We move goods between stores and packing on four-wheeled carts that people now push by hand.
We want a low mobile robot that drives under a cart, couples to it and tows it unattended.

1. Volume: 300 a year.
2. Tow a cart of 1,500 kg all up at 1.1 m/s. The weight stays on the cart's wheels. Start at 0.3 m/s² and stop from top speed within 1.5 m.
3. The carts exist. Their underside is 424 to 429 mm above the floor, with 1,050 mm clear between the wheels. Two sockets, 42 mm across with a 10 mm lead-in, lie 750 mm apart on the centreline.
4. Couple or release within 3 s. A bad alignment must never lift an empty cart (100 kg).
5. Each coupling point withstands a jolt of 5 kN.
6. The same vehicle will later carry 1,350 kg, with other equipment replacing the coupling gear.
7. At most 1,500 mm long and 550 kg, for our goods lift.
8. Keep driving over dips and joints of 15 mm.
9. It works among people. Protective functions to ISO 13849-1 PL d; emergency stops within reach from both sides and the front.
10. Charge itself at our floor docks: two contacts 56 mm apart, 27 mm above the floor, 48 V, 35 A, with a coded magnet 86 mm behind them.
11. Tow a full cart for 1.5 hours on a charge. One person can exchange the battery.
12. Indoors, 5 to 40 °C, IP52.
13. We machine, weld, form sheet and assemble in house. Suppliers offer castings, forgings, extrusions, mouldings, composites, gears, springs, printed parts, coatings and electronics.

---

**What the cart asks of the wheels**

I budget 440 kg for the robot, but with ballast my estimate is 488 kg, and I use that for loads. Robot and cart then weigh 1,988 kg. Rolling at 2 % takes 390 N and starting at 0.3 m/s² takes 596 N. I design for 1,120 N, which leaves some for floor joints.

- Torque: 1,120 N × 0.1 m / 2 = 56 N m a wheel. A 3.2 N m motor through 25:1 at 90 % gives 72 N m.
- Speed: 3,000 / 25 = 120 rpm, or 1.26 m/s on a 200 mm wheel.
- Grip: I estimate 295 kg on the drive wheels. The pull needs a friction of 1,120 / (295 × 9.81) = 0.39.

**Choices that settle the layout**

| Question | Taken | Rejected, and why |
|---|---|---|
| Keeping the drive wheels down | Two bogies, each with a drive wheel and a front castor | Six rigid wheels: a 15 mm dip leaves a drive wheel hanging. Sprung drive wheels: their load changes with travel and doesn't grow with the deck's load |
| Adding grip | Steel plates behind the drive axle, on the bogies | Ballast in the chassis: 1 kg there puts about 0.5 kg on the drive wheels, against 1.4 kg here |
| Carrying the wheel | Hub on its own spindle | Wheel on the gearbox shaft: 5.1 kN × 65 mm bends a 25 mm shaft to 216 MPa at every turn |
| Raising the pins | Level actuator and bell crank | Upright actuator: with its clevis it is over 160 mm long at its shortest, and the module is 77 mm high inside |

**Bogies under a 1,350 kg load**

Each bogie pivots 150 mm ahead of its drive wheel. It rocks 3° each way until horns on the arm meet the chassis. With the castor trailing, the wheels stand 445 mm apart, so this takes up 445 × tan 3° = 23 mm.

With 1,350 kg centred on the deck, each pivot takes about 6.4 kN. It acts 96 mm outside the middle of the cheek that holds the axle: 6.4 kN × 96 mm / 6,260 mm³ = 98 MPa in the 39.95 mm journal. The axle is 42CrMo4, which yields at 650 MPa when quenched and tempered. Each castor takes under 300 kg of its rated 500 kg. If one rear castor hangs free, the other takes about (1,350 × 150 + 355 × 197) / 665 = 410 kg, and one pivot about 8 kN, or 123 MPa.

The hub runs on two 6011 bearings, with the tread's middle between their centres. A drive ring turns the wheel through six rubber bushes, so misalignment doesn't bend the gearbox shaft.

**Pins that reach the socket but can't lift a cart**

The lid lies at 413 mm and the lowered pins end at 417 mm, 7 mm under the lowest cart. A 48 mm stroke puts 15 to 20 mm of full shank into the socket's straight part. The nose tapers from 40 to 18 mm, so it still enters a socket that is 12 mm off centre.

The rod moves 25 mm at 10 mm/s, so a stroke takes 2.5 s. Its screw locks itself, so the pin stays up without power. While raising, the actuator cuts out at 750 N, which is at most 750 × 38 / 68 = 419 N at the pin. An empty cart lays 490 N on each.

A 5 kN jolt at the top of the full shank, 58 mm above the end of the crank's slot, bends the slotted shank to about 80 MPa.

**Keeping the tail down when the brakes drop**

The brakes give 2.8 N m × 25 = 70 N m a wheel, or 1,400 N together. That asks for a friction of 0.48, as the controlled stop does. Brakes of 4 N m would ask for 0.69, and the wheels might skid, which can lengthen a stop among people. The gearbox's friction and the brakes' spread can add to the 1,400 N, so this stop is to be tested with a full cart.

While the brakes hold, the cart pushes high on the pins and tips the chassis about the bogie axle with some 406 N m. The chassis's weight holds it with 355 kg × 9.81 × 0.197 m = 686 N m. The module's 10 mm floor and the three steel slabs in its tail are part of that weight. The slabs give 3 × 8.2 kg × 9.81 × 0.685 m = 165 N m of it, as a margin for the same friction and spread. Without them 521 N m would be left, so some may go to make room for a lower lid.

**Seeing all round**

Two safety scanners hang at opposite corners and look through a slot from 173 to 210 mm high, open all round. Covers stand above and below it, and no cable crosses it outside the chassis walls. Two cameras look ahead, and eight proximity sensors watch the floor beside the covers.

**Materials and processes at 300 a year**

| Pieces | Material | Process, and what it asks |
|---|---|---|
| Chassis plates | S355, S235 | Laser-cut, some bent, welded; tabs and slots locate most webs |
| Deck | Aluminium 6061-T6 | Laser-cut, drilled flat |
| Bogie arms | S355 | Laser-cut; gearbox seat bored after welding |
| Hubs, spindles | C45 | Turned; bearing seats ground |
| Cross axle, pins | 42CrMo4 | Turned, ground; pin shanks hardened and chromed |
| Bushes | Phosphor bronze | Turned from cored bar |
| Guide blocks | S355 | Milled; bush seat and dowel holes in one set-up |
| Module floor, wall, rim, ribs | S235 | Laser-cut, welded; wall rolled from one strip |
| Weights, slabs | S235 | Laser-cut flat |
| Corner covers | ABS | Thermoformed, routed; 1° draft |
| Straight covers, hatches | Aluminium 5052-H32 | Laser-cut, bent |
| Lip rails | Aluminium 6063-T6 | Extruded; constant section |
| Bumpers | EPDM | Pressed in a two-part mould |
| Bezel, button pockets; lamp lenses | ABS; acrylic | Injection moulded; drafted walls |
| Battery slides | Acetal | Sawn from profile, ends milled |

Motors, gearboxes, wheels, castors, actuators, bearings, battery, controllers and sensors are bought.

**Power and leads**

The battery holds 47.7 V × 34.2 Ah = 1.63 kWh. Full towing draws about 0.7 kW by my estimate, so a charge lasts some 2.3 h. The dock contacts go live only while the wheels stand and a switch senses the dock's magnet.

Motor leads have a slack loop at each bogie. Leads from the rear bays to the front lie on a shelf over the battery. Split grommets or edge guards line the holes where leads pass the walls.

**Assembly and service**

1. Weld and coat the chassis; bolt on the axle with its cheeks, the rear castors and the contacts.
2. Build the bogies complete, slide them on, and add disc and circlip.
3. Fit electrics, lower covers and battery.
4. Hang and level the scanners while the corners are open.
5. Fit the upper covers, deck and hatches.
6. Hoist on the module, bolt it with six M12, plug it in, add the slabs and close the lid.

The battery slides out to the rear behind one hatch and a latch bar. Other equipment uses the module's bolt pattern.

**Check against the brief**

| Need | Verdict |
|---|---|
| Tow 1,500 kg at 1.1 m/s | Torque (72 N m for 56 N m, start at 0.3 m/s² included) and speed (1.26 m/s) met; grip to be tested |
| Stop within 1.5 m | 1.13 m at 0.7 m/s², plus 0.13 m for each 0.1 s of reaction; needs a friction of up to 0.48, to be tested |
| Fit the carts | Met on a level floor: 910 mm wide for 1,050 mm, 417 mm high with pins down for 424 mm. The weight stays on the cart's wheels if the sockets take 465 − 424 = 41 mm of pin; their depth must be asked of the buyer. Missed at a 15 mm dip: with two cart wheels in it, the underside drops by over 7.5 mm at one pin, and only 7 mm is free. Pins and lid must come lower before release; how far, and what that costs in stroke time and ballast, has to be worked out, with a new layout for the actuators, which have only 3 mm free under the lid; driving under a cart across a floor joint is to be tested |
| Couple in 3 s | Stroke met with the present pins: 2.5 s. Pins 15 − 7 = 8 mm lower, for a full 15 mm drop, need about 2.5 × 56 / 48 = 2.9 s, to be tested; whether the nose can pull a full cart into line is to be tested |
| Never lift an empty cart | 419 N against 490 N by calculation, with the weight centred and both pins pressing; whether one pin can lift an end has to be worked out from the cart's wheelbase and axle loads; the cut-out's spread to be tested |
| 5 kN jolt | Pin met: 80 MPa against a yield of 650 MPa; guide block's joints to be tested |
| Carry 1,350 kg | Axle and castors met; drive wheel (about 520 kg), welded bogie arms and windowed beams to be tested |
| 1,500 mm, 550 kg | Met: 1,355 mm; 488 kg estimated, to be weighed |
| 15 mm dips | Bogie travel met: 23 mm; pulling the 100 mm castors over sharp edges to be tested |
| PL d, emergency stops | Five stops fitted; their reach under a cart and the safety functions to be tested, and the PL of each to be calculated |
| Dock | Contact positions met: 56 mm apart, 27 mm up, switch 86 mm behind; sensing the magnet and charging to be tested |
| 1.5 h, battery exchange | The battery weighs 14 kg and slides out; one person's lift from 176 mm above the floor to be assessed; run time to be tested |
| 5 to 40 °C, IP52 | To be tested; sealing relies on mastic in the bays' corners, which isn't modelled yet |

The model doesn't have the lower pins and lid yet.

These weak spots stay open:

- Ballast puts the robot 48 kg over my own budget, which must be reset once it is weighed.
- The front stop button stands 5 mm ahead of the bumpers, so a flat wall presses it first. It must be recessed behind them.
- The rear castors are rigid on the chassis, so one may hang free on a twisted floor. The drive wheels' load and grip in that position have to be worked out.
- Nothing senses whether a cart is coupled; the robot knows only whether its pins are up or down. A cart sensor must be added.

design.py (build123d, millimetres) builds the pieces and their assembly, and ends with product, the parts list, where each made piece names the folder of its shop programs. Its other words: bodies: what moves as one, the first standing still; joins: how the copies of a body hold; joints: a tree, each at 0 in the pose drawn; stops: copies that meet at the end of a range; loops: pins that close a linkage; couples: gears, screws, belts and cables; rolls: how it runs on the floor; cables: drawn only; order: each copy with the way it comes from, and how far; show: about six seconds of the product at work; along: threaded on before the wire is fixed; carries: the load of its use; yearly: how many are made in a year; spec: the ratings, loads, sizes and flows of such a product; drives: what moves each axis; tools: tool points with their payload; unit: two parts of one bought reducer or screw. Part 1 of 4:

FILE: design.py
"""The front faces -y, and +x is the robot's left."""

import math
from functools import cache

from build123d import *


def four(x, y):
    return [(x, y), (-x, -y), (x, -y), (-x, y)]


# ---- Outside. X and Y sizes run from the robot's middle, Z sizes from the floor.
BODY_X, BODY_Y, CORNER_R = 432, 652, 55
BASE_H, HEIGHT = 322, 413
BUMPER = 23  # beyond the body
LIP, LIP_Z = 4, 286
SIDE_X, END_Y = 409, 626  # faces of the covers between the corners
CORE_X, CORE_Y = 368, 584  # the wall at the back of the scanner slot
SEAM_X, SEAM_Y = 222, 392  # where the corner covers begin
FLAT_X, FLAT_Y = 250, 425  # where their slanted returns end
BUMPER_X, BUMPER_Y = 271, 443  # where the bumpers' slanted ends begin
RAIL_END_X, RAIL_END_Y = 245, 418
SKIRT_Z, LEDGE_Z, BAND_Z, HATCH_Z = 42, 173, 210, 217
GAP = 1  # between covers
COVER_T, COVER_EDGE = 3, 6
DRAFT = 1  # on the formed corner covers' upright walls
LAMP_W, LAMP_H, LAMP_Z, LAMP_X, LAMP_Y = 32, 58, 248, 275, 520
POCKET_W, POCKET_H, POCKET_Z, POCKET_Y, POCKET_DEPTH = 40, 50, 255, 454, 13
WINDOW_PLAY, WINDOW_R, LENS_FLANGE = 0.6, 4, 2
BUTTON_HOLE = 22.3  # IEC 60947-5-1 panel hole
SCANNER_AT, SCANNER_R, SCANNER_BACK, SCANNER_TOP = (370, 590), 56, 52, 308
HOOD_R, NECK_R, NECK_H, NECK_SEAL_T = 50, 42, 7, 6
ANTENNA_AT, ANTENNA_D, ANTENNA_Z, ANTENNA_SEAT = (423, 643), 8, 206, 18
SWITCH_ANGLE, SWITCH_Z, SWITCH_D = 35, 227, 12
BUTTON_XS, BUTTON_SEAL = (322, 352), 0.4  # power and resume, on the rear face of the same corner
HATCH_T, HATCH_SCREW_Z, END_LUG, SIDE_LUG = 2, 190, 166, 357
HATCH_LIFT, HOOK_T, HOOK_DEPTH = 5, 5, 3.5  # a hatch hangs on two hooks until it is lifted
SEAL_W, SEAL_T, SEAL_GAP = 6, 3, 2  # foam tape round the hatches and pillars
SILL_SEAL, SILL_LAP = (9, 35, 6), 4  # a pad laps each end of an upper corner cover's floor, and the hatch sinks a third into it
BEZEL_X, BEZEL_Z, PROW_ANGLE, CAMERA_Z = 100, 66, 13, 117
CAMERA_S = 53  # from the prow, so that the recess leaves each lens its whole field

# ---- Chassis
MID_T, BAY_Z, DECK_T = 6, 170, 8
MID_Z, DECK_Z = BAY_Z - MID_T, BASE_H - DECK_T
MID_X, MID_Y = 395, 612
WEB_T, BEAM_X, TAB = 6, 226, 30
PILLAR_T, PILLAR_R, PILLAR_CORNER = 5, 6, 77
BEAM_Y = CORE_Y - PILLAR_T
BEAM_TABS, BULKHEAD_TABS, OUTRIGGER_TAB = (-460, -280, 130, 460), (-132, 132), 270
FRONT_BULKHEAD_Y, REAR_BULKHEAD_Y, OUTRIGGER_Y = -150, 547, 395
WAY, LONG_WAY, WAY_Z = (110, 80, 15), (270, 80, 15), 246  # cable windows in the webs; the side trays' units pass through the long one
BEAM_WAYS, LONG_WAY_Y, OUTRIGGER_WAY, BULKHEAD_WAYS, BULKHEAD_WAY_Z = (-470, -280, 470), 245, 296, (-142, 0, 142), 258
REAR_PORTS, RELEASE_AT, INLET_AT = [(s * 175, 225) for s in (1, -1)], (-160, 262), (160, 262)  # in the rear bulkhead, behind its hatch
GEAR_WINDOW, GEAR_WINDOW_X, CAP_LAP = (120, 50, 8), 243, 6
FENDER_X, FENDER_Y, FENDER_Z = CORE_X - HATCH_T - SEAL_GAP, 97, 213
RAIL_W, RAIL_T, RAIL_Y, BOLT_X = 50, 15, 540, 252
RAIL_X = BEAM_X - WEB_T / 2 + RAIL_W / 2
DECK_SCREW_YS, MODULE_BOLT_YS = (-515, -220, 220, 515), (-440, 0, 440)
DOWELS = [(BOLT_X, -110), (-BOLT_X, 110)]
CONNECTOR_AT, CONNECTOR_SCREWS, GROMMET_D = (-110, -55), [(0, -24), (0, 24)], 30
CHEEK_X, CHEEK_T, CHEEK_L, CHEEK_R, CHEEK_BOLTS, CHEEK_TAP = 209, 30, 110, 36, (-42, 42), 22
M10_WASHER = (10.5, 20, 2)  # ISO 7089
LUG_W, LUG_H, LUG_T = 30, 34, 10
LEDGE_X, LEDGE_Y, LEDGE_SCREW_X, LEDGE_SCREW_Y = 337, 553, 350, 566
END_COVER_SCREWS, SIDE_COVER_SCREWS = (-205, -125, 125, 205), (-310, -120, 120, 310)
CORNER_SCREWS = [(258, 605), (388, 410), (388, 472)]  # in the scanner slot, where a cranked key reaches them
WASHER, COVER_HOLE = (5.3, 15, 1.2), 7  # ISO 7093, over holes that let each cover be lined up
STAY_X, STAY_Y, STAY_T, STAY_R, STAY_SCREWS = 290, 505, 5, 6, [(-10, -52), (10, -52)]
STAY_FOLD = [(-75, -STAY_T / 2), (-7.7, -STAY_T / 2), (-5.8, SKIRT_Z + 10 - MID_Z)]
COVER_POSTS, POST_D, POST_TAP, POST_L = [(240, 599), (379, 402), (395, 495)], 12, 12, DECK_Z - BAND_Z - COVER_T
BRACKET_T = 3
CAMERA_BACK, CAMERA_TOP, CAMERA_SCREWS = 29, MID_Z - BRACKET_T - CAMERA_Z, [(0, -22.5), (0, 22.5)]
CAMERA_HANGERS = [(x, CAMERA_TOP, -CAMERA_BACK - 21) for x in (-14, 14)]
BUMPER_SCREWS = [(260, 636), (305, 636), (416, 432), (416, 520)]
LIMITER_D, LIMITER_FLANGE, LIMITER_SEAT = 8, (14, 1.5), 2  # sleeves in the bumpers' holes
BUMPER_RIBS = [(423.5, 428.5, 482, 560), (255, 340, 643.5, 648.5)]  # behind the upper covers' edge
END_LIP_SCREWS, SIDE_LIP_SCREWS, LIP_SCREW_IN, LIP_FLANGE = (-190, 0, 190), (-360, -120, 120, 360), 39, 4.5
END_STRIP_LEAD, SIDE_STRIP_LEAD, STRIP_Z, STRIP_SOCKET = 192, 328, 180.5, (8, 12)
SCANNER_FLANK_Y, SCANNER_TAP, PLUG_THREAD, PLUG_NOSE, PLUG_L = -25, 10, 20, 6, 22  # the scanner's screws and its system plug lie in its flanks
CRADLE_Z, CRADLE_H, CRADLE_ROWS = 268, 36, (-10, 10)  # its two brackets, under the bumper
CRADLE_FOOT, CRADLE_CHEEK, CRADLE_EDGE, CRADLE_SLOT = 28, 36, 11, 14  # from a bracket's knee to its holes and to its slots
CRADLE_WAY = Vector(1, 0).rotate(Axis.Z, 45)
CRADLE_FOLD = [(-CRADLE_FOOT - CRADLE_EDGE, 0), (0, 0), tuple(CRADLE_WAY * (CRADLE_CHEEK + CRADLE_EDGE))[:2]]
PORT_Z = (BAY_Z + DECK_Z) / 2  # cable ports in the pillars; each lead has its own hole in their grommets: diameter and place
LAMP_PORT_X, SCANNER_PORT_X, SCANNER_PORT_Z, BUTTON_PORT_Y, BUTTON_PORT_Z, BUTTON_PORT_D = 251, 256, 233, 424, 228, 22
ONE_LEAD, SWITCH_LEADS = [(3, 0, 0)], [(3, 6, 0), (3, -6, 0), (3, 0, 6), (3, 0, -6)]
BUTTON_LEADS, SCANNER_LEADS = [(4, 4, 0), (3, -4, 0)], [(3, 0, LAMP_PORT_X - SCANNER_PORT_X), (6, -4, 4), (5, 4, 4)]
FEELER_X, FEELER_Y, FEELER_DIP = 238, 430, 15  # proximity sensors: their beams pass under the covers and meet the floor 120 beyond them
FEELER_SCREWS, FEELER_KNEE, FEELER_NOSE, FEELER_TAIL = [(-19, -21), (19, -21)], Vector(-BRACKET_T / 2, -98), 19, 12
FEELER_AT, FEELER_TOE = (tuple(FEELER_KNEE + Vector(0, -along).rotate(Axis.Z, -FEELER_DIP))[:2] for along in (22, 34))
FEELER_FOLD = [(-32, -BRACKET_T / 2), (-BRACKET_T / 2, -BRACKET_T / 2), tuple(FEELER_KNEE)[:2], FEELER_TOE]
FEELER_WAY = Vector(0, -1, 0).rotate(Axis.X, -FEELER_DIP)
FEELER_HOLES = [(END_LUG, 561), (328, 440)]
MOTOR_HOLE_XS, MOTOR_HOLE_Y, CAMERA_HOLES = (-122, -42, 0, 42, 122), -105, [(-30, -537), (30, -537)]
MOTOR_LEAD, ENCODER_LEADS, CHARGE_LEADS = [(9, 0, 0)], [(4, 8, 0), (6, 2, 0), (6, -6, 0)], [(6, -6, 0), (6, 6, 0), (4, 0, 0)]
STRIP_WAY_X = 182  # where an end strip's lead runs inward, beside a proximity sensor's
REAR_LEADS = [(3, x - REAR_PORTS[0][0], 0) for x in (END_LUG, STRIP_WAY_X)]
LEAD_HOLE, LEAD_BORE, SOUND_HOLE = 18, 4.2, 44  # a lead's plug passes the hole, and its grommet is split
MOTOR_HOLES, LEAD_HOLES = [(x, MOTOR_HOLE_Y) for x in MOTOR_HOLE_XS], CAMERA_HOLES + [p for x, y in FEELER_HOLES for p in four(x, y)]
CLEARANCE, PAD_T, PAD_W, PAD_L, PAD_X, CONTACT_Y, INSULATOR, INSULATOR_T = 27, 6, 44, 96, 28, -370, 140, 12
PAD_SCREWS, PAD_STUD, LUG_WINDOW, INSULATOR_SCREW = [(0, -30), (0, 30)], (0, 6), (22, 34, 6), 58
PAD_HOLES = [*PAD_SCREWS, (PAD_STUD[0], -PAD_STUD[1])]  # the pad is drawn face up
CHARGE_LUG, EARTH_LUG, NUT_H, LUG_WASHER = (6, 1.2), (4, 0.8), 5.2, (6.4, 14, 1.5)  # stud and thickness of the lugs, height of an M6 nut, DIN 6796 washer
DOCK_Y, DOCK_EDGE, DOCK_NOSE, DOCK_TAIL = 86, 16, 15, 24  # the switch that senses the charger's magnet stands behind the contacts, clear of the steel hanger
HANGER_Z = CLEARANCE + PAD_T + INSULATOR_T
HANGER_FOLD = [(-80, MID_Z), (-80, HANGER_Z + BRACKET_T / 2), (80, HANGER_Z + BRACKET_T / 2), (80, MID_Z)]

# ---- Running gear
WHEEL_D, WHEEL_W, TRACK, RATIO = 200, 50, 660, 25
AXLE_Z = WHEEL_D / 2
PIVOT_Y, PIVOT_D, ROCK = -150, 40, 3
TIGHT = 0.06  # of a bronze bush in its seat; its bore closes by as much
ARM_X, ARM_T, ARM_TAIL, ARM_NOSE = 260, 20, 195, -378  # ARM_X is the arm's inner face
SLEEVE_X, SLEEVE_L, SLEEVE_D, BUSH_D, BUSH_L, BUSH_FLANGE, DISC_T = 228.2, 96, 64, 46, 30, 4, 3
CLIP_X = SLEEVE_X + SLEEVE_L + BUSH_FLANGE + 0.2 + DISC_T
SLEEVE_STEP, PIVOT_BUSH = ARM_X + ARM_T - SLEEVE_X, (PIVOT_D + TIGHT, BUSH_D, BUSH_L, 56, BUSH_FLANGE)
AXLE_X, AXLE_D, AXLE_GROOVE = 338, PIVOT_D - 0.05, (37.5, 1.85)  # DIN 471 groove for 40
AXLE_MIDDLE, AXLE_SHOULDER = 45, CHEEK_X - CHEEK_T / 2
CASTER_X, CASTER_Y, CASTER_H, CASTER_D, TRAIL, CASTER_SEAT_T = 250, 480, 125, 100, 35, 15
CASTER_POST_D, CASTER_TAP, SEAT_FORK = 26, 20, 90
CASTER_BOLTS, CASTER_HOLE, M12_WASHER = [(x, y) for x in (-52.5, 52.5) for y in (-70, 70)], 14, (13, 24, 2.5)  # DIN EN 12532 plate 175 x 140, holes 140 x 105
GEAR_PILOT, GEAR_PCD, GEAR_SHAFT, GEAR_L, KEY_W = 80, 100, 25, 95, 8  # size 120 planetary gearbox
MOTOR_L, MOTOR_PCD, BRAKE_L, ENCODER_L = 95, 115, 30, 25
BEARING_IN, BEARING_OUT, BEARING_W = 55, 90, 18  # 6011
HUB_Z, HUB_L, HUB_D, HUB_FLANGE, HUB_PCD = 42, 40, 110, 150, 130  # along the axle, from the arm's inner face
HUB_SEAT = BEARING_OUT - 0.03  # N7
HUB_FLANGE_T, HUB_SHOULDER, HUB_PILOT, SPACER = 12, 84, HUB_D - 0.06, (BEARING_IN + 0.4, 63, HUB_L - 2 * BEARING_W)
SPINDLE_FLANGE, SPINDLE_FLANGE_T, SPINDLE_SHOULDER, SPINDLE_BORE = 124, 10, 64, 42
SPINDLE_SEAT, SPINDLE_PILOT, SPINDLE_GROOVE = BEARING_IN + 0.01, GEAR_PILOT - 0.04, (52, 2.15)  # seat k5, DIN 471 groove for 55
RIM_FACE, COUPLING = 89, (8.2, 13, 18, 10)  # bushes in the drive ring: bore, sleeve, rubber, length
RING_Z, RING_T, RING_D, STUB_D, STUB_SPIGOT, STUB_RELIEF = RIM_FACE + 1, 8, 156, 40, 38, 32
SHAFT_SHOULDER, SHAFT_END, SHAFT_TAP, SHAFT_WASHER_T = 5, 55, 22, 8  # the gearbox shaft has a DIN 332 DS M10 centre hole
STUB_ZS, KEYWAY = (SHAFT_SHOULDER, SHAFT_END + 1, RING_Z + RING_T - 3), GEAR_SHAFT / 2 + 3.3  # DIN 6885
MOTOR_SHAFT, MOTOR_KEY = 19, 6
WEIGHTS, WEIGHT_T, WEIGHT_TAIL, WEIGHT_BOLTS = 6, 20, 350, [(95, 95), (170, 95)]

# ---- Electrics
BATTERY_W, BATTERY_L, BATTERY_H, SLIDE_T, SLIDE_H = 204, 546, 76, 6, 19
SLIDE_L, SLIDE_SCREW_X, SLIDE_SCREWS = 520, 114, (-180, 0, 180)
RAMP_L, RAMP_H, FLARE_L, FLARE_W = 20, 5, 36, 8
SLIDE_Y = 270
LATCH_X, LATCH_Y, LATCH_Z, CUSHION = 118, REAR_BULKHEAD_Y + WEB_T / 2, 207, (160, 20, 6)  # the battery squeezes the cushion to 4
SOCKET_Y, SOCKET_SCREWS = -18, [(-38, 0), (38, 0)]
STOP_X, STOP_T, STOP_L, STOP_LIP, STOP_TAP = 94, 10, 50, 14, 8
SHELF_X, SHELF_Y, SHELF_Z, SHELF_FRONT, SHELF_REAR = 104, -4, 270, [(s * STOP_X, 5) for s in (1, -1)], [(s * STOP_X, 292) for s in (1, -1)]
TRAY_T, TRAY_H, STANDOFF, BOARD_T, LAMP_BOARD_T = 2, 16, 10, 2, 1.6
TRAY_Z = BAY_Z + TRAY_H
BOARD_Z = TRAY_Z + STANDOFF
FRONT_TRAY_Y, FRONT_TRAY_W, FRONT_TRAY_L = -345, 350, 350
SIDE_TRAY_X, SIDE_TRAY_Y, SIDE_TRAY_W, SIDE_TRAY_L = 172, 305, 400, 84
FRONT_TRAY_SCREWS, SIDE_TRAY_SCREWS, TRAY_FOOT = (-120, 65), (-24, 24), 24
CLINCH_HOLE = 5.4
ISOLATOR_AT, ISOLATOR, ISOLATOR_SCREWS, ISOLATOR_STUDS = (290, 170), (56, 56, 44), [(0, -36), (0, 36)], [(0, -14), (0, 14)]
JUNCTION_AT, JUNCTION_SCREWS = (300, 320), [(0, -35), (0, 35)]  # behind the side hatches
SPEAKER_AT, SPEAKER, SPEAKER_SCREWS, SPEAKER_SOCKET = (-305, -190), (56, 56, 30), [(0, -36), (0, 36)], [(20, -20)]

# Cased units: size, fixing holes, sockets on top, and where each copy stands
UNITS = {
    "Computer": ((200, 110, 50), four(108, 45), [(-30, -44), (30, -44), (-70, 44), (0, 44), (70, 44)], [(0, -450)]),
    "Motor controller": ((100, 110, 35), four(35, 62), [(-20, -40), (20, -40), (0, 30), (-36, 0), (36, 0), (0, -10)], [(122, -315), (-122, -315)]),
    "Contactor": ((48, 48, 50), [(-32, 0), (32, 0)], [(0, -14), (0, 14), (16, 0)], [(122, -205), (-122, -205), (0, -205)]),
    "Converter": ((70, 120, 36), four(32, 72), [(22, -50), (0, -50), (-22, -50)], [(SIDE_TRAY_X, 410)]),
    "Router": ((70, 120, 28), four(32, 72), [(x, y) for y in (-46, -20) for x in (22, 0, -22)], [(-SIDE_TRAY_X, 410)]),
    "Safety controller": ((70, 160, 50), four(32, 92), [(x, y) for y in range(-66, 67, 22) for x in (22, 0, -22)], [(-SIDE_TRAY_X, 215)]),
}
SOCKET_H, FLANGE_T = 6, 2

# Boards: size, fixing holes, connectors, and where each stands
BRANCH_YS = (-40, -8, 24, 51, 73)  # on the power board: three bolted fuses, then two blade fuses
BOARDS = {
    "Power board": ((80, 200), [*four(32, 92), (14, 8)], {"J1": (-30, -72), "J11": (-16, -72), "J2": (30, -72), "J12": (16, -72),
                                                           **{f"J{first + k}": (x, y) for first, y in zip((3, 5, 7, 9, 13), BRANCH_YS) for k, x in enumerate((14, 30))}}, (SIDE_TRAY_X, 215, BOARD_Z)),
    "Carrier board": ((130, 130), four(59, 59), {"J1": (0, 56), "J2": (26, 56), "J3": (-26, 56), "J4": (56, 34), "J5": (-56, 34), "J6": (56, -34), "J7": (-56, -34), "J8": (56, 0), "J9": (-56, 0),
                                                  "J10": (0, -56), "J11": (-26, -56), "J12": (26, -56), "J13": (0, -28), "J14": (22, -28), "J15": (-22, -28)}, (0, -305, BOARD_Z)),
    "Relay board": ((100, 180), [*four(44, 84), (-44, 0), (44, 0)], {"J1": (-42, -24), "J8": (-42, 24), "J9": (42, 20), "J3": (24, -80), "J5": (0, -80), "J4": (-24, -80), "J6": (-24, 80), "J7": (0, 80), "J2": (24, 80)}, (0, 0, BASE_H + 20)),
}
BLADE_FUSES = [(-8, y) for y in BRANCH_YS[3:]]
LAMP_BOARD, BOARD_R, BOARD_HOLE = (LAMP_W + 4, LAMP_H + 2), 3, 4.3

# ---- Module
LID_T, RIM_T, RIM_W, WALL_T, WALL_SEAM = 4, 8, 26, 3, 0.6
FLOOR_T = 10  # thick, as ballast
GASKET_W, GASKET_T, GASKET_IN, GASKET_GROOVE = 4, 3, 20.5, (5, 2)  # in the rim, inside the lid's screws
# Braking the full cart with 1400 N tips the chassis forward about the bogies' axle with 406 N m; with these slabs its weight holds the tail down with 680
SLABS, SLAB, SLAB_Y, SLAB_BOLTS = 3, (310, 170, 20), 535, [(-100, 0), (100, 0)]
EYE_BOLTS, BOSS_D, BOSS_H, BOSS_PILOT = four(330, 300), 36, 16, 24  # bosses for hoisting
FLOOR_Z, LID_Z = BASE_H + FLOOR_T, HEIGHT - LID_T
RIM_Z = LID_Z - RIM_T
LID_SCREW_IN = 12
RIM_SCREWS = [p for x in (60, 310) for p in four(x, BODY_Y - LID_SCREW_IN)] + [p for y in (115, 345, 575) for p in four(BODY_X - LID_SCREW_IN, y)]
PIN_Y, PIN_D, PIN_TIP, PIN_PROUD, OPENING_D, GUIDE_SCREW_X = 375, 40, 18, 4, 52, 59
PIN_CONE = (PIN_D - PIN_TIP) / 2
PANEL_Z, DISC_D = 366, 60
CAP_XS, CAP_HOLE = (97, 148), 20
MOUNT_AT, MOUNT_SCREWS, KEEPER_SCREWS, MOUNT_T = (229, 364), four(20.5, 15.5), [(-37, 27), (37, 27)], 10
EARTH_AT = (-81, 338)
RIB_X, RIB_Y, RIB_T, RIB_TABS = 166, 590, 8, (-450, 0, 450)
TERMINALS_AT, TERMINAL_SCREWS = (-110, 60), [(0, -42), (0, 42)]

# ---- Pin drive, from the pin's axis toward the robot's middle
# Raised, the shank stands 41 over the lid, and 15 to 20 in the straight of a socket that begins at z = 424 to 429, 7 to 12 over the lowered tips, with a lead-in of 10.
# The link is rigid, so the actuator's self-locking screw holds the pin up; a pin that misses its socket trips the actuator's overload cut-out before it lifts an empty cart.
STROKE, COLLAR_D, COLLAR_H, PIN_PLAY = 48, 48, 18, 0.12
WIPER_Z, WIPER_D, WIPER_H, WIPER_FOOT, WIPER_NECK = 400, 45, 5, 2.5, 43  # its lip stands out of the bush, 1 under the lowered pin's cone
GUIDE_BUSH_D, BUSH_Z, GUIDE_LIP = 56, BASE_H + COLLAR_H + STROKE, LID_Z - WIPER_Z - WIPER_FOOT - 1
GUIDE_SEAL, GUIDE_GROOVE = (58, 2), (3, 1.5)  # an O-ring between each guide block and the lid, squeezed by a quarter
GUIDE_W, GUIDE_L, GUIDE_BOLTS, GUIDE_DOWELS, GUIDE_SEAT = 140, 70, four(50, 18), [(-30, 25), (30, -25)], 16
GUIDE_DOWEL_DEPTH, GUIDE_TAP, GUIDE_SLOT, GUIDE_SLOT_H, GUIDE_COUNTERBORE = 14, 12, 16, 50, 15
LIFT_Z, CRANK_Y, CRANK_Z, CRANK_ARM, CRANK_T, CRANK_PLAY, LINK_PIN = 333, 68, 351, 38, 10, 0.6, 8
CRANK_TILT, CRANK_RISE = (math.degrees(math.atan(dz / CRANK_Y)) for dz in (CRANK_Z - LIFT_Z, LIFT_Z + STROKE - CRANK_Z))
THROW = CRANK_ARM * (math.sin(math.radians(CRANK_TILT)) + math.sin(math.radians(CRANK_RISE)))
LINK_Y, LINK_Z = CRANK_Y - CRANK_ARM * math.sin(math.radians(CRANK_TILT)), CRANK_Z + CRANK_ARM * math.cos(math.radians(CRANK_TILT))
EAR_SENSORS = [(CRANK_Y + 21.5, CRANK_Z + s * 11) for s in (1, -1)]  # the crank's tail trips each in the last 2.5 of the pin's stroke
GRIP, CLIP_PLAY = 20, 0.4  # width of the clevis and of the clevis block
SENSOR_GAP, SENSOR_TAIL = 0.8, 24  # each face lies behind the slot's wall, 0.5 to 1.1 off the crank as that floats
SENSOR_NOSE = (GRIP - CRANK_T) / 2 - SENSOR_GAP
BLOCK_Z, BLOCK_BOLTS, BLOCK_DOWELS = 354, [(0, 122), (0, 212)], [(0, 148), (0, 186)]
CLEVIS_H, CLEVIS_NOSE, CLEVIS_JAW, CLEVIS_L = 16, 9, 14, 26
ROD_START, ROD_STUD = CLEVIS_L + 8, 19  # a lock nut, and 1 for setting the link's length
ANCHOR_Y, ACTUATOR_STROKE = 252, 30

CLEAR = {3: 3.4, 4: 4.5, 5: 5.5, 6: 6.6, 8: 9, 10: 11, 12: 13.5}  # ISO 273 medium
PITCH = {3: 0.5, 4: 0.7, 5: 0.8, 6: 1, 8: 1.25, 10: 1.5, 12: 1.75}
SINK = 2.24  # ISO 10642 head over thread
SIDES = (1, -1)
CORNERS = [(1, 1), (-1, -1), (-1, 1), (1, -1)]  # rear left, front right, and the two with a scanner
CUT = Mode.SUBTRACT


# ---- Features
def block(x0, x1, y0, y1, z0, z1, mode=Mode.ADD):
    with Locations(((x0 + x1) / 2, (y0 + y1) / 2, (z0 + z1) / 2)):
        Box(abs(x1 - x0), abs(y1 - y0), abs(z1 - z0), mode=mode)


def post(d, z0, z1, places=((0, 0),), mode=Mode.ADD):
    with Locations(*[(x, y, (z0 + z1) / 2) for x, y in places]):
        Cylinder(d / 2, abs(z1 - z0), mode=mode)


def rod(d, start, way, length, mode=Mode.ADD):
    with Locations(Plane(start, z_dir=way).location):
        Cylinder(d / 2, length, align=(Align.CENTER, Align.CENTER, Align.MIN), mode=mode)


def holes(d, places):
    post(d, -500, 500, places, CUT)


def countersunk(thread, places, z):
    with Locations(*[(x, y, z) for x, y in places]):
        CounterSinkHole(CLEAR[thread] / 2, SINK * thread / 2, 30, 90)


def blind(thread, depth, places, z, way=-1):
    """Tapped holes from the face at z; the tap drill goes three pitches further."""
    post(thread, z, z + way * depth, places, CUT)
    post(thread - PITCH[thread], z, z + way * (depth + 3 * PITCH[thread]), places, CUT)


def lead_in(d, z, way, size=0.5):
    """Chamfers the mouth at z of a bore on the axis that runs in the direction way."""
    turned((0, z), (d / 2 + size, z), (d / 2, z + way * size), (0, z + way * size), mode=CUT)


def windows(w, h, r, places):
    with Locations(*places):
        RectangleRounded(w, h, r, mode=CUT)


def rounded(*corners):
    """A polygon; a corner's third number is its radius."""
    with BuildSketch() as sketch:
        Polygon(*[c[:2] for c in corners], align=None)
        for x, y, r in (c for c in corners if len(c) == 3):
            fillet(sketch.vertices().sort_by_distance((x, y, 0))[0], r)
    return sketch.sketch


def turned(*points, mode=Mode.ADD):
    revolve(Plane.XZ * rounded(*points), Axis.Z, mode=mode)


def ring(bore, d, height):
    with BuildPart() as part:
        post(d, 0, height)
        holes(bore, [(0, 0)])
    return part.part


def tapered(w, h, r, z0, z1, edge=0):
    """A rounded box that narrows by the draft from z0 to z1, where its edge may be rounded."""
    with BuildPart() as part:
        with BuildSketch(Plane.XY.offset(z0)):
            RectangleRounded(w, h, r)
        extrude(amount=abs(z1 - z0), dir=(0, 0, z1 - z0), taper=DRAFT)
        if edge:
            fillet(part.faces().sort_by(Axis.Z)[-(z1 > z0)].edges(), edge)
    return part.part


def fold_section(points, t, r):
    """The section of a bent sheet whose middle runs through the points."""
    with BuildSketch() as sketch:
        with BuildLine():
            FilletPolyline(*points, radius=r + t / 2)
        trace(line_width=t)
    return sketch.sketch


def folded(points, t, r, length, plane=Plane.YZ):
    extrude(plane.offset(-length / 2) * fold_section(points, t, r), amount=length, dir=plane.z_dir)


def tabs(places, z, way=-1):
    with Locations(*[(x, z + way * 2.5) for x in places]):
        Rectangle(TAB, 5)


def slots(w, l, places):
    with Locations(*places):
        Rectangle(w + 0.4, l + 0.4, mode=CUT)


def circle_of(d, count, start=0):
    return [(d / 2 * math.cos(a), d / 2 * math.sin(a)) for a in (math.radians(start + k * 360 / count) for k in range(count))]


def at_corners(points, corners=CORNERS):
    return [(sx * x, sy * y) for sx, sy in corners for x, y in points]


def moved_by(place, points):
    return [tuple((place * Pos(*p)).position)[:2] for p in points]


def shifted(points, centre):
    return [(centre[0] + x, centre[1] + y) for x, y in points]


def facing(origin, way, x_dir=None):
    return Plane(origin, x_dir=x_dir, z_dir=way).location


# ---- Frames that several pieces share
ENDS = [Rot(0, 0, 0), Rot(0, 0, 180)]  # what faces +y goes to the rear, then to the front
FLANKS = [Rot(0, 0, -90), Rot(0, 0, 90)]  # and to the left, then to the right
AXLES = [facing((s * ARM_X, 0, AXLE_Z), (s, 0, 0), (0, 1, 0)) for s in SIDES]
CASTERS = [Pos(s * CASTER_X, e * CASTER_Y) for e in (-1, 1) for s in SIDES]
SCANNERS = [turn * Pos(-SCANNER_AT[0], SCANNER_AT[1]) * Rot(0, 0, 45) for turn in ENDS]
SCANNER_SCREWS = [facing((s * SCANNER_R, SCANNER_FLANK_Y, CRADLE_Z + z), (s, 0, 0)) for s in SIDES for z in CRADLE_ROWS]
SCANNER_SOCKET = facing((SCANNER_R, SCANNER_FLANK_Y, SCANNER_PORT_Z), (1, 0, 0))
PINS = [Pos(0, -PIN_Y), Pos(0, PIN_Y) * Rot(0, 0, 180)]
FEELERS = [place for sx, sy in CORNERS for place in (Pos(sx * FEELER_X, sy * MID_Y, MID_Z) * Rot(0, 0, 90 - 90 * sy), Pos(sx * MID_X, sy * FEELER_Y, MID_Z) * Rot(0, 0, -90 * sx))]
STAYS = [place for sx, sy in CORNERS for place in (Pos(sx * STAY_X, sy * BODY_Y, MID_Z) * Rot(0, 0, 90 - 90 * sy), Pos(sx * BODY_X, sy * STAY_Y, MID_Z) * Rot(0, 0, -90 * sx))]
SIDE_TRAYS = [Pos(s * SIDE_TRAY_X, SIDE_TRAY_Y, BAY_Z) for s in SIDES]
FRONT_TRAY = Pos(0, FRONT_TRAY_Y, BAY_Z) * Rot(0, 0, 90)
SLIDES = [Pos(0, SLIDE_Y, BAY_Z) * turn for turn in ENDS]
LUGS = [turn * Pos(x, wall - HATCH_T, BAY_Z) for turns, wall, lug in ((ENDS, CORE_Y, END_LUG), (FLANKS, CORE_X, SIDE_LUG)) for turn in turns for x in (-lug, lug)]
LEAN = math.radians(DRAFT)


def inside_band(sx, sy, along, z, end):
    """A place on the inside of an upper corner cover's end or side wall, with z pointing out."""
    out = (BODY_Y if end else BODY_X) - COVER_T + (z - LAMP_Z) * math.tan(LEAN)
    if end:
        return facing((sx * along, sy * out, z), (0, sy * math.cos(LEAN), -math.sin(LEAN)), (-sy, 0, 0))
    return facing((sx * out, sy * along, z), (sx * math.cos(LEAN), 0, -math.sin(LEAN)), (0, sx, 0))


LAMPS = [inside_band(sx, sy, along, LAMP_Z, end) for sx, sy in CORNERS for along, end in ((LAMP_X, True), (LAMP_Y, False))]
POCKETS = [inside_band(sx, sy, POCKET_Y, POCKET_Z, False) for sx, sy in CORNERS]
SWITCH_WAY = Vector(1, 0, 0).rotate(Axis.Z, SWITCH_ANGLE)
SWITCH = facing(Vector(BODY_X - CORNER_R, BODY_Y - CORNER_R, SWITCH_Z) + SWITCH_WAY * (CORNER_R + 0.1), SWITCH_WAY)
BUTTONS = [inside_band(1, 1, x, LAMP_Z, True) * Pos(0, 0, COVER_T + BUTTON_SEAL) for x in BUTTON_XS]
PROW = math.radians(PROW_ANGLE)
CAMERAS = [facing((s * CAMERA_S * math.cos(PROW), 1 - END_Y + CAMERA_S * math.sin(PROW), CAMERA_Z), (s * math.sin(PROW), -math.cos(PROW), 0), (math.cos(PROW), s * math.sin(PROW), 0)) for s in SIDES]


def cradle(end):
    """The knee of a rear scanner's bracket, where the scanner's flank meets the pillar's end or side face. Its y points off that face."""
    core, centre, other = (CORE_Y, *SCANNER_AT[::-1]) if end else (CORE_X, *SCANNER_AT)
    out = core + BRACKET_T / 2
    along = other + out - centre - (SCANNER_R + BRACKET_T / 2) * math.sqrt(2)
    return facing((-along, out, CRADLE_Z), (0, 0, -1), (-1, 0, 0)) if end else facing((-out, along, CRADLE_Z), (0, 0, 1), (0, 1, 0))


def port(x, y, z, way):
    """A place on a pillar's outer face; its z points in, and its x up."""
    return facing((x, y, z), way, (0, 0, 1))


CRADLES = [cradle(True), cradle(False)]
FOOT_SCREWS = [place * facing((-CRADLE_FOOT, -BRACKET_T / 2, z), (0, 1, 0)) for place in CRADLES for z in CRADLE_ROWS]
BUTTON_PORTS = [port(sx * CORE_X, sy * BUTTON_PORT_Y, BUTTON_PORT_Z, (-sx, 0, 0)) for sx, sy in CORNERS]
LAMP_PORTS = [port(sx * LAMP_PORT_X, sy * CORE_Y, PORT_Z, (0, -sy, 0)) for sx, sy in CORNERS[:2]]
SCANNER_PORTS = [port(sx * SCANNER_PORT_X, sy * CORE_Y, SCANNER_PORT_Z, (0, -sy, 0)) for sx, sy in CORNERS[2:]]


def tray_screws(width, along):
    return [(x, s * (width + TRAY_FOOT) / 2) for s in SIDES for x in along]


def unit_screws(*names):
    return [p for name in names for centre in UNITS[name][3] for p in shifted(UNITS[name][1], centre)]


def board_screws(name):
    return shifted(BOARDS[name][1], BOARDS[name][3])


END_SCREWS = [p for turn in ENDS for p in moved_by(turn, [(x, LEDGE_SCREW_Y) for x in END_COVER_SCREWS])]
SIDE_SCREWS = [p for turn in FLANKS for p in moved_by(turn, [(x, LEDGE_SCREW_X) for x in SIDE_COVER_SCREWS])]
LEDGE_SCREWS = at_corners(CORNER_SCREWS) + END_SCREWS + SIDE_SCREWS
BRACKET_SCREWS = [p for place in FEELERS for p in moved_by(place, FEELER_SCREWS)] + [p for place in CAMERAS for p in moved_by(place, CAMERA_HANGERS)]
TRAY_SCREWS = moved_by(FRONT_TRAY, tray_screws(FRONT_TRAY_W, FRONT_TRAY_SCREWS)) + [p for place in SIDE_TRAYS for p in moved_by(place, tray_screws(SIDE_TRAY_W, SIDE_TRAY_SCREWS))]
BATTERY_SCREWS = [p for place in SLIDES for p in moved_by(place, [(SLIDE_SCREW_X, y) for y in SLIDE_SCREWS])]
BOX_SCREWS = at_corners(shifted(JUNCTION_SCREWS, JUNCTION_AT)) + shifted(SOCKET_SCREWS, (0, SOCKET_Y)) + shifted(ISOLATOR_SCREWS, ISOLATOR_AT) + shifted(SPEAKER_SCREWS, SPEAKER_AT)
STAY_TAPS = [p for place in STAYS for p in moved_by(place, STAY_SCREWS)]
MID_TAPS = LEDGE_SCREWS + BRACKET_SCREWS + STAY_TAPS + TRAY_SCREWS + BATTERY_SCREWS + BOX_SCREWS
CONTACT_SCREWS = [p for s in SIDES for p in shifted(PAD_SCREWS, (s * PAD_X, CONTACT_Y))]
LUG_SCREWS = [p for s in SIDES for p in shifted([PAD_STUD], (s * PAD_X, CONTACT_Y))]
AXLE_BOLTS = [(s * CHEEK_X, PIVOT_Y + y) for s in SIDES for y in CHEEK_BOLTS]
INSULATOR_SCREWS = shifted(four(INSULATOR_SCREW, INSULATOR_SCREW), (0, CONTACT_Y))
FRONT_UNITS = ("Computer", "Motor controller", "Contactor")
FRONT_TRAY_NUTS = moved_by(FRONT_TRAY.inverse(), unit_screws(*FRONT_UNITS) + board_screws("Carrier board"))
SIDE_TRAY_NUTS = moved_by(SIDE_TRAYS[0].inverse(), unit_screws("Converter") + board_screws("Power board"))
LIP_SCREWS = [p for turns, out, xs in ((ENDS, BODY_Y, END_LIP_SCREWS), (FLANKS, BODY_X, SIDE_LIP_SCREWS)) for turn in turns for p in moved_by(turn, [(x, out - LIP_SCREW_IN) for x in xs])]
DECK_TAPS = LIP_SCREWS + at_corners(BUMPER_SCREWS)
DECK_SCREWS = [(s * BOLT_X, y) for s in SIDES for y in DECK_SCREW_YS]
MODULE_BOLTS = [(s * BOLT_X, y) for s in SIDES for y in MODULE_BOLT_YS]
GUIDE_SCREWS = [(-GUIDE_SCREW_X, 0), (GUIDE_SCREW_X, 0)]
LID_SCREWS = RIM_SCREWS + [p for place in PINS for p in moved_by(place, GUIDE_SCREWS)]
GUIDE_TAPS, BLOCK_TAPS, GUIDE_PEGS, BLOCK_PEGS = ([p for place in PINS for p in moved_by(place, spots)] for spots in (GUIDE_BOLTS, BLOCK_BOLTS, GUIDE_DOWELS, BLOCK_DOWELS))
SLAB_TAPS = shifted(SLAB_BOLTS, (0, SLAB_Y))
FLOOR_DOWELS = GUIDE_PEGS + BLOCK_PEGS
FLOOR_TAPS = board_screws("Relay board") + shifted(TERMINAL_SCREWS, TERMINALS_AT)
GEAR_BOLTS, MOTOR_BOLTS, WHEEL_BOLTS = circle_of(GEAR_PCD, 4, 45), circle_of(MOTOR_PCD, 4, 45), circle_of(HUB_PCD, 6)


# ---- Chassis weldment
def make_mid_plate():
    with BuildPart() as part:
        with BuildSketch() as outline:
            Rectangle(2 * MID_X, 2 * MID_Y)
            with Locations(*four(*SCANNER_AT)):
                Circle(HOOD_R + 5, mode=CUT)
            fillet(outline.vertices(), 4)
            windows(*GEAR_WINDOW, [(s * GEAR_WINDOW_X, 0) for s in SIDES])  # gearboxes
            windows(200, 148, 10, [(s * 332, 0) for s in SIDES])  # spindles
            windows(200, 180, 10, [(s * 398, 0) for s in SIDES])  # wheels
            windows(2 * BEZEL_X + 4, 40, 4, [(0, -MID_Y)])
            slots(WEB_T, TAB, [(s * BEAM_X, y) for s in SIDES for y in BEAM_TABS])
            slots(TAB, WEB_T, [(x, y) for x in BULKHEAD_TABS for y in (FRONT_BULKHEAD_Y, REAR_BULKHEAD_Y)] + four(OUTRIGGER_TAB, OUTRIGGER_Y))
            slots(STOP_T, TAB, [(s * STOP_X, -STOP_L / 2) for s in SIDES])
        extrude(amount=MID_T)
        holes(GROMMET_D, MOTOR_HOLES)
        holes(LEAD_HOLE, LEAD_HOLES)
        holes(SOUND_HOLE, [SPEAKER_AT])
        holes(12, AXLE_BOLTS)  # with play, so that the cheeks line up on the axle
        holes(5, MID_TAPS)
    return part.part


def make_beam():
    top = DECK_Z - RAIL_T
    with BuildPart() as part:
        with BuildSketch():
            add(rounded((-BEAM_Y, BAY_Z), (BEAM_Y, BAY_Z), (BEAM_Y, top), (-BEAM_Y, top)))
            tabs(BEAM_TABS, BAY_Z)
            windows(*WAY, [(y, WAY_Z) for y in BEAM_WAYS])
            windows(*LONG_WAY, [(LONG_WAY_Y, WAY_Z)])
        extrude(amount=WEB_T)
    return part.part


def make_top_rail():
    with BuildPart() as part:
        block(-RAIL_W / 2, RAIL_W / 2, -RAIL_Y, RAIL_Y, 0, RAIL_T)
        holes(8, [(BOLT_X - RAIL_X, y) for y in DECK_SCREW_YS])
        holes(12, [(BOLT_X - RAIL_X, y) for y in MODULE_BOLT_YS])
    return part.part


def bulkhead_blank():
    x = BEAM_X - WEB_T / 2
    add(rounded((-x, BAY_Z), (x, BAY_Z), (x, DECK_Z), (-x, DECK_Z)))
    tabs(BULKHEAD_TABS, BAY_Z)


def make_front_bulkhead():
    with BuildPart() as part:
        with BuildSketch():
            bulkhead_blank()
            windows(*WAY, [(x, BULKHEAD_WAY_Z) for x in BULKHEAD_WAYS])
        extrude(amount=WEB_T)
    return part.part


def make_rear_bulkhead():
    with BuildPart() as part:
        with BuildSketch():
            bulkhead_blank()
            windows(BATTERY_W + 4, 2 * (SLIDE_T + BATTERY_H + 2), 3, [(0, BAY_Z)])
        extrude(amount=WEB_T)
        holes(GROMMET_D, REAR_PORTS)
        holes(BUTTON_HOLE, [RELEASE_AT, INLET_AT])
        holes(5, SHELF_REAR)
        holes(6, [(s * LATCH_X, LATCH_Z) for s in SIDES])
    return part.part


def make_outrigger():
    x0, x1, step = BEAM_X + WEB_T / 2, CORE_X - PILLAR_T, RAIL_X + RAIL_W / 2 + 2
    with BuildPart() as part:
        with BuildSketch():
            add(rounded((x0, BAY_Z), (x1, BAY_Z), (x1, DECK_Z), (step, DECK_Z), (step, DECK_Z - RAIL_T), (x0, DECK_Z - RAIL_T)))
            tabs([OUTRIGGER_TAB], BAY_Z)
            windows(*WAY, [(OUTRIGGER_WAY, WAY_Z)])
        extrude(amount=WEB_T)
    return part.part


PILLAR_FOLD = [(SEAM_X, CORE_Y - PILLAR_T / 2), (CORE_X - PILLAR_CORNER - 1, CORE_Y - PILLAR_T / 2), (CORE_X - PILLAR_T / 2, CORE_Y - PILLAR_CORNER - 1), (CORE_X - PILLAR_T / 2, SEAM_Y)]
SCANNER_PILLAR_FOLD, PILLAR_PLANE = [(-x, y) for x, y in PILLAR_FOLD], Plane.XY.offset(PORT_Z)
SLANT = (Vector(*PILLAR_FOLD[1]) + Vector(*PILLAR_FOLD[2])) / 2 + CRADLE_WAY * PILLAR_T / 2  # the middle of the slanted face
SLANT_PORTS = [turn * port(SLANT.X, SLANT.Y, PORT_Z, -CRADLE_WAY) for turn in ENDS]


def pillar(fold, *openings):
    """Welded from inside."""
    with BuildPart() as part:
        folded(fold, PILLAR_T, PILLAR_R, DECK_Z - BAY_Z, PILLAR_PLANE)
        for d, place in openings:
            with Locations(place):
                Cylinder(d / 2, 3 * PILLAR_T, mode=CUT)
    return part.part


def make_corner_pillar():
    return pillar(PILLAR_FOLD, (BUTTON_PORT_D, BUTTON_PORTS[0]), (LEAD_HOLE, LAMP_PORTS[0]), (GROMMET_D, SLANT_PORTS[0]))


def make_scanner_pillar():
    return pillar(SCANNER_PILLAR_FOLD, (BUTTON_PORT_D, BUTTON_PORTS[2]), (GROMMET_D, SCANNER_PORTS[0]), *[(5, place) for place in FOOT_SCREWS])


def make_pillar_seal():
    """Foam tape, drawn free: the edge of the upper corner cover's floor squeezes it by a third."""
    out = (PILLAR_T + SEAL_T) / 2
    lean = out * math.tan(math.radians(45 / 2))
    with BuildPart() as part:
        folded([(x + dx, y + dy) for (x, y), (dx, dy) in zip(PILLAR_FOLD, ((0, out), (lean, out), (out, lean), (out, 0)))], SEAL_T, PILLAR_R + PILLAR_T, SEAL_W, Plane.XY)
    return part.part


FENDER_FOLD, FENDER_L = [(-FENDER_Y, BAY_Z), (-FENDER_Y, FENDER_Z), (FENDER_Y, FENDER_Z), (FENDER_Y, BAY_Z)], FENDER_X - BEAM_X - WEB_T / 2


def make_fender():
    """Keeps what the drive wheel throws out of the bays."""
    with BuildPart() as part:
        folded(FENDER_FOLD, BRACKET_T, BRACKET_T, FENDER_L)
    return part.part


CAP_L = BEAM_X - WEB_T / 2 - GEAR_WINDOW_X + GEAR_WINDOW[0] / 2 + CAP_LAP


def make_gearbox_cap():
    """Shuts the part of a gearbox's window that lies inside the beam."""
    w = GEAR_WINDOW[1] / 2 + CAP_LAP
    with BuildPart() as part:
        with BuildSketch():
            add(rounded((0, -w), (0, w), (-CAP_L, w, 6), (-CAP_L, -w, 6)))
        extrude(amount=BRACKET_T)
    return part.part


BATTERY_TOP = BAY_Z + SLIDE_T + BATTERY_H


def make_battery_stop():
    """Takes the battery's thrust off its plug, holds its nose down and carries the cable shelf."""
    top, lip = SHELF_Z - TRAY_T, BATTERY_TOP + 0.5
    with BuildPart() as part:
        with BuildSketch():
            add(rounded((-STOP_L, BAY_Z), (0, BAY_Z), (0, lip), (STOP_LIP / 2, lip), (STOP_LIP, lip + 3), (STOP_LIP, top, 2), (-20, top, 6)))
            tabs([-STOP_L / 2], BAY_Z)
        extrude(amount=STOP_T)
        rod(5, (SHELF_FRONT[0][1], top, STOP_T / 2), (0, -1, 0), STOP_TAP, CUT)
        rod(4.2, (SHELF_FRONT[0][1], top, STOP_T / 2), (0, -1, 0), STOP_TAP + 2.4, CUT)
    return part.part


CHEEK_TOP = MID_Z - AXLE_Z


def make_pivot_cheek():
    """Bored on its own; it goes onto the axle up to the shoulder, and is then bolted under the mid plate."""
    with BuildPart() as part:
        block(-CHEEK_L / 2, CHEEK_L / 2, -CHEEK_R, CHEEK_TOP, 0, CHEEK_T)
        holes(PIVOT_D, [(0, 0)])
        lead_in(PIVOT_D, CHEEK_T, -1, 1)
        rod(8, (0, -CHEEK_R, CHEEK_T / 2), (0, 1, 0), CHEEK_R, CUT)
        for x in CHEEK_BOLTS:
            rod(10, (x, CHEEK_TOP, CHEEK_T / 2), (0, -1, 0), CHEEK_TAP, CUT)
            rod(8.5, (x, CHEEK_TOP, CHEEK_T / 2), (0, -1, 0), CHEEK_TAP + 4.5, CUT)
    return part.part


def make_hatch_lug():
    with BuildPart() as part:
        with BuildSketch():
            add(rounded((-LUG_W / 2, 0), (LUG_W / 2, 0), (LUG_W / 2, LUG_H, 8), (-LUG_W / 2, LUG_H, 8)))
        extrude(amount=LUG_T)
        holes(6, [(0, HATCH_SCREW_Z - BAY_Z)])
    return part.part


def make_caster_post():
    with BuildPart() as part:
        post(CASTER_POST_D, 0, MID_Z - CASTER_H)
        blind(12, CASTER_TAP, [(0, 0)], 0, 1)  # from the free end, and blind, so that the mid plate over it stays closed
    return part.part


def make_contact_hanger():
    with BuildPart() as part:
        folded(HANGER_FOLD, BRACKET_T, BRACKET_T, INSULATOR, Plane.XZ)
        with BuildSketch(Plane.XY.offset(HANGER_Z)):
            RectangleRounded(92, 84, 8)
        extrude(amount=BRACKET_T, mode=CUT)
        holes(CLEAR[6], four(INSULATOR_SCREW, INSULATOR_SCREW))
    return part.part


# ---- Under the chassis
def make_contact_insulator():
    with BuildPart() as part:
        with BuildSketch():
            with Locations((0, -INSULATOR / 2)):
                RectangleRounded(INSULATOR, INSULATOR / 2 + DOCK_Y + DOCK_EDGE, 8, align=(Align.CENTER, Align.MIN))
            windows(*LUG_WINDOW, [(s * PAD_X, 0) for s in SIDES])
        extrude(amount=INSULATOR_T)
        holes(CLEAR[6], four(INSULATOR_SCREW, INSULATOR_SCREW) + [p for s in SIDES for p in shifted(PAD_SCREWS, (s * PAD_X, 0))])
        holes(12, [(0, DOCK_Y)])
    return part.part


def make_charging_contact():
    """Two screws hold it; the third clamps the lug straight onto the copper, under a spring washer."""
    with BuildPart() as part:
        with BuildSketch():
            RectangleRounded(PAD_W, PAD_L, 10)
        extrude(amount=PAD_T)
        countersunk(6, PAD_HOLES, PAD_T)
    return part.part

def make_sensor_bracket():
    with BuildPart() as part:
        folded(FEELER_FOLD, BRACKET_T, BRACKET_T, 56)
        for s in SIDES:
            block(s * 13, s * 30, -11, 1, -140, 1, CUT)
            block(s * 13, s * 30, -40, 1, -140, -4, CUT)
        post(CLEAR[5], -4, 1, FEELER_SCREWS, CUT)
        rod(12, Vector(0, *FEELER_AT) + FEELER_WAY * BRACKET_T, -FEELER_WAY, 2 * BRACKET_T, CUT)
    return part.part


def make_cover_stay():
    """Backs a lower corner cover against a kick."""
    with BuildPart() as part:
        folded(STAY_FOLD, STAY_T, STAY_R, 40)
        holes(CLEAR[5], STAY_SCREWS)
    return part.part


def make_cross_axle():
    """Cheek, bogie and disc lie between a shoulder and a circlip, so their side play owes nothing to the weldment."""
    r, root, width = AXLE_D / 2, AXLE_GROOVE[0] / 2, AXLE_GROOVE[1]
    half = [(AXLE_MIDDLE / 2, AXLE_SHOULDER), (r, AXLE_SHOULDER), (r, CLIP_X), (root, CLIP_X), (root, CLIP_X + width), (r, CLIP_X + width), (r, AXLE_X - 1), (r - 1, AXLE_X), (0, AXLE_X)]
    with BuildPart() as part:
        turned(*half, *[(x, -z) for x, z in half[::-1]])
    return part.part


# ---- Bogies
def horn(y):
    """The point of the arm at y that meets the mid plate when the bogie has rocked all the way."""
    a = math.radians(ROCK)
    return y, AXLE_Z + (MID_Z - AXLE_Z - abs(y - PIVOT_Y) * math.sin(a)) / math.cos(a)


def make_bogie_arm():
    seat = CASTER_H + CASTER_SEAT_T
    with BuildPart() as part:
        with BuildSketch():
            add(rounded(horn(-440), (-440, seat), (ARM_NOSE, seat), (ARM_NOSE, 100, 10), (-200, 50, 60), (0, 46), (ARM_TAIL, 54, 12), horn(ARM_TAIL), horn(ARM_TAIL - 30),
                        (ARM_TAIL - 40, 140, 10), (60, 146), (PIVOT_Y, 152, 100), (-390, 145, 10), horn(-400)))
            with Locations((0, AXLE_Z)):
                Circle(66)
                Circle(GEAR_PILOT / 2, mode=CUT)
            with Locations((PIVOT_Y, AXLE_Z)):
                Circle(SLEEVE_D / 2 + 0.2, mode=CUT)
        extrude(amount=ARM_T)
        with Locations((0, AXLE_Z)):
            holes(CLEAR[10], GEAR_BOLTS)
        holes(12, WEIGHT_BOLTS)
    return part.part


def make_pivot_sleeve():
    r, bore, step = SLEEVE_D / 2, BUSH_D / 2, SLEEVE_STEP
    with BuildPart() as part:
        turned((bore + 0.5, 0), (r - 1, 0), (r, 1), (r, step), (r + 3, step), (r + 3, SLEEVE_L - 1), (r + 2, SLEEVE_L), (bore + 0.5, SLEEVE_L), (bore, SLEEVE_L - 0.5), (bore, 0.5))
    return part.part


def make_pivot_bush():
    """The flange stands on z = 0."""
    bore, d, length, flange_d, flange = PIVOT_BUSH
    r, out = bore / 2, (d + TIGHT) / 2
    with BuildPart() as part:
        turned((r + 0.5, 0), (flange_d / 2, 0), (flange_d / 2, flange), (out, flange), (out, length - 1), (out - 0.5, length), (r + 0.5, length), (r, length - 0.5), (r, 0.5))
    return part.part


def make_spacer_disc():
    with BuildPart() as part:
        post(58, 0, DISC_T)
        holes(PIVOT_D + 0.5, [(0, 0)])
    return part.part


def make_caster_seat():
    """Its fork straddles the arm's deep part and is welded along both flanks, above and below, so the whole width of the plate carries the castor."""
    nose, x0, x1 = CASTER_Y + ARM_NOSE, ARM_X - CASTER_X - 0.2, ARM_X + ARM_T - CASTER_X + 0.2
    with BuildPart() as part:
        with BuildSketch():
            add(rounded((-70, -88, 12), (70, -88, 12), (70, nose + 20, 40), (x1 + 18, nose + SEAT_FORK, 8), (x1, nose + SEAT_FORK), (x1, nose), (x0, nose), (x0, nose + SEAT_FORK), (x0 - 18, nose + SEAT_FORK, 8), (-70, nose, 40)))
        extrude(amount=CASTER_SEAT_T)
        holes(12, CASTER_BOLTS)
    return part.part


def make_traction_weight():
    with BuildPart() as part:
        with BuildSketch():
            add(rounded((46, 48), (WEIGHT_TAIL, 58, 12), (WEIGHT_TAIL, 134, 12), (46, 149)))
            with Locations((0, AXLE_Z)):
                Circle(69, mode=CUT)  # clears the gearbox
        extrude(amount=WEIGHT_T)
        holes(14, WEIGHT_BOLTS)
    return part.part


def make_spindle():
    seat, pilot, bore, flange, shoulder = SPINDLE_SEAT / 2, SPINDLE_PILOT / 2, SPINDLE_BORE / 2, SPINDLE_FLANGE / 2, SPINDLE_SHOULDER / 2
    root, width, start, face, end = SPINDLE_GROOVE[0] / 2, SPINDLE_GROOVE[1], ARM_T - 6, ARM_T + SPINDLE_FLANGE_T, HUB_Z + HUB_L
    with BuildPart() as part:
        turned((bore + 0.5, start), (pilot - 0.5, start), (pilot, start + 0.5), (pilot, ARM_T), (flange, ARM_T), (flange, face), (shoulder, face), (shoulder, HUB_Z), (seat, HUB_Z),
               (seat, end), (root, end), (root, end + width), (seat, end + width), (seat, end + 5), (seat - 1, end + 6), (bore + 0.5, end + 6), (bore, end + 5.5), (bore, start + 0.5))
        holes(CLEAR[10], GEAR_BOLTS)
    return part.part


def make_hub():
    """Seats for two 6011 bearings."""
    r, seat, flange, shoulder = HUB_PILOT / 2, HUB_SEAT / 2, HUB_FLANGE / 2, HUB_SHOULDER / 2
    with BuildPart() as part:
        turned((seat + 0.5, 0), (flange - 0.5, 0), (flange, 0.5), (flange, HUB_FLANGE_T), (r, HUB_FLANGE_T), (r, HUB_L - 1), (r - 1, HUB_L), (seat + 0.5, HUB_L), (seat, HUB_L - 0.5),
               (seat, HUB_L - BEARING_W), (shoulder, HUB_L - BEARING_W), (shoulder, BEARING_W), (seat, BEARING_W), (seat, 0.5))
        holes(8, WHEEL_BOLTS)
    return part.part


def make_bearing_spacer():
    return ring(*SPACER)


def make_drive_stub():
    """Bore and DIN 6885 keyway for the gearbox shaft. Its hub is 1 longer than the shaft, so the end screw, set with threadlocker, clamps it on the shaft's shoulder."""
    r, bore, relief, spigot, (start, step, end) = STUB_D / 2, GEAR_SHAFT / 2, STUB_RELIEF / 2, STUB_SPIGOT / 2, STUB_ZS
    with BuildPart() as part:
        turned((bore + 0.5, start), (r - 1, start), (r, start + 1), (r, RING_Z), (spigot, RING_Z), (spigot, end), (relief, end), (relief, step), (bore, step), (bore, start + 0.5))
        block(0, KEYWAY, -KEY_W / 2, KEY_W / 2, start, step, CUT)
    return part.part


def make_shaft_washer():
    return ring(CLEAR[10], STUB_RELIEF - 1, SHAFT_WASHER_T)


def make_drive_ring():
    """It drives the wheel through six elastic bushes, which take up the tilt and offset between gearbox shaft and hub."""
    with BuildPart() as part:
        post(RING_D, 0, RING_T)
        holes(STUB_SPIGOT + 0.3, [(0, 0)])
        holes(COUPLING[2], WHEEL_BOLTS)
    return part.part


# ---- Bought running gear
WHEEL_Z = TRACK / 2 - WHEEL_W / 2 - ARM_X
MOTOR_END = -GEAR_L - MOTOR_L
BRAKE_END = MOTOR_END - BRAKE_L
ENCODER_OUTLETS = (BRAKE_END - 8, BRAKE_END - 19)


def make_wheel_rim():
    z0, z1 = WHEEL_Z, WHEEL_Z + WHEEL_W
    with BuildPart() as part:
        turned((HUB_D / 2, HUB_Z + HUB_FLANGE_T), (79, HUB_Z + HUB_FLANGE_T), (80, z0), (90, z0), (90, z1), (80, z1), (79, RIM_FACE), (HUB_D / 2, RIM_FACE))
        holes(CLEAR[8], WHEEL_BOLTS)
    return part.part


def make_wheel_tyre():
    z0, z1 = WHEEL_Z, WHEEL_Z + WHEEL_W
    with BuildPart() as part:
        turned((90, z0), (WHEEL_D / 2, z0, 4), (WHEEL_D / 2, z1, 4), (90, z1))
    return part.part


def make_coupling_sleeve():
    bore, sleeve, _, length = COUPLING
    return ring(bore, sleeve, length)


def make_coupling_rubber():
    """Drawn free: the ring's hole squeezes it."""
    _, sleeve, d, length = COUPLING
    with BuildPart() as part:
        post(d + 0.3, (length - RING_T) / 2, (length + RING_T) / 2)
        holes(sleeve, [(0, 0)])
    return part.part


def make_gearbox_case():
    with BuildPart() as part:
        with BuildSketch(Plane.XY.offset(-GEAR_L)):
            RectangleRounded(100, 100, 8)
        extrude(amount=22)
        post(115, 22 - GEAR_L, 0)
        post(GEAR_PILOT - 0.03, 0, 4)
        post(35.2, -20, 4, mode=CUT)
        post(72, 22 - GEAR_L, -20, mode=CUT)
        post(42, -GEAR_L, 22 - GEAR_L, mode=CUT)
        post(80, -GEAR_L, 4 - GEAR_L, mode=CUT)
        post(10, -20, 0, GEAR_BOLTS, CUT)
        post(8, -GEAR_L, 18 - GEAR_L, MOTOR_BOLTS, CUT)
    return part.part


def make_gearbox_output():
    r = GEAR_SHAFT / 2 - 0.01
    with BuildPart() as part:
        turned((0, -58), (35.8, -58), (35.8, -20.2), (17.5, -20.2), (17.5, SHAFT_SHOULDER), (r, SHAFT_SHOULDER), (r, SHAFT_END - 1), (r - 1, SHAFT_END), (0, SHAFT_END))
        block(GEAR_SHAFT / 2 - 4, 20, -KEY_W / 2, KEY_W / 2, 12, 52, CUT)
        blind(10, SHAFT_TAP, [(0, 0)], SHAFT_END)
    return part.part


def make_gearbox_input():
    with BuildPart() as part:
        turned((MOTOR_SHAFT / 2, 5 - GEAR_L), (20.9, 5 - GEAR_L), (20.9, 22.2 - GEAR_L), (35.8, 22.2 - GEAR_L), (35.8, -58.2), (0, -58.2), (0, 33 - GEAR_L), (MOTOR_SHAFT / 2, 33 - GEAR_L))
        block(0, MOTOR_SHAFT / 2 + 2.8, -MOTOR_KEY / 2, MOTOR_KEY / 2, -GEAR_L, 33 - GEAR_L, CUT)
    return part.part
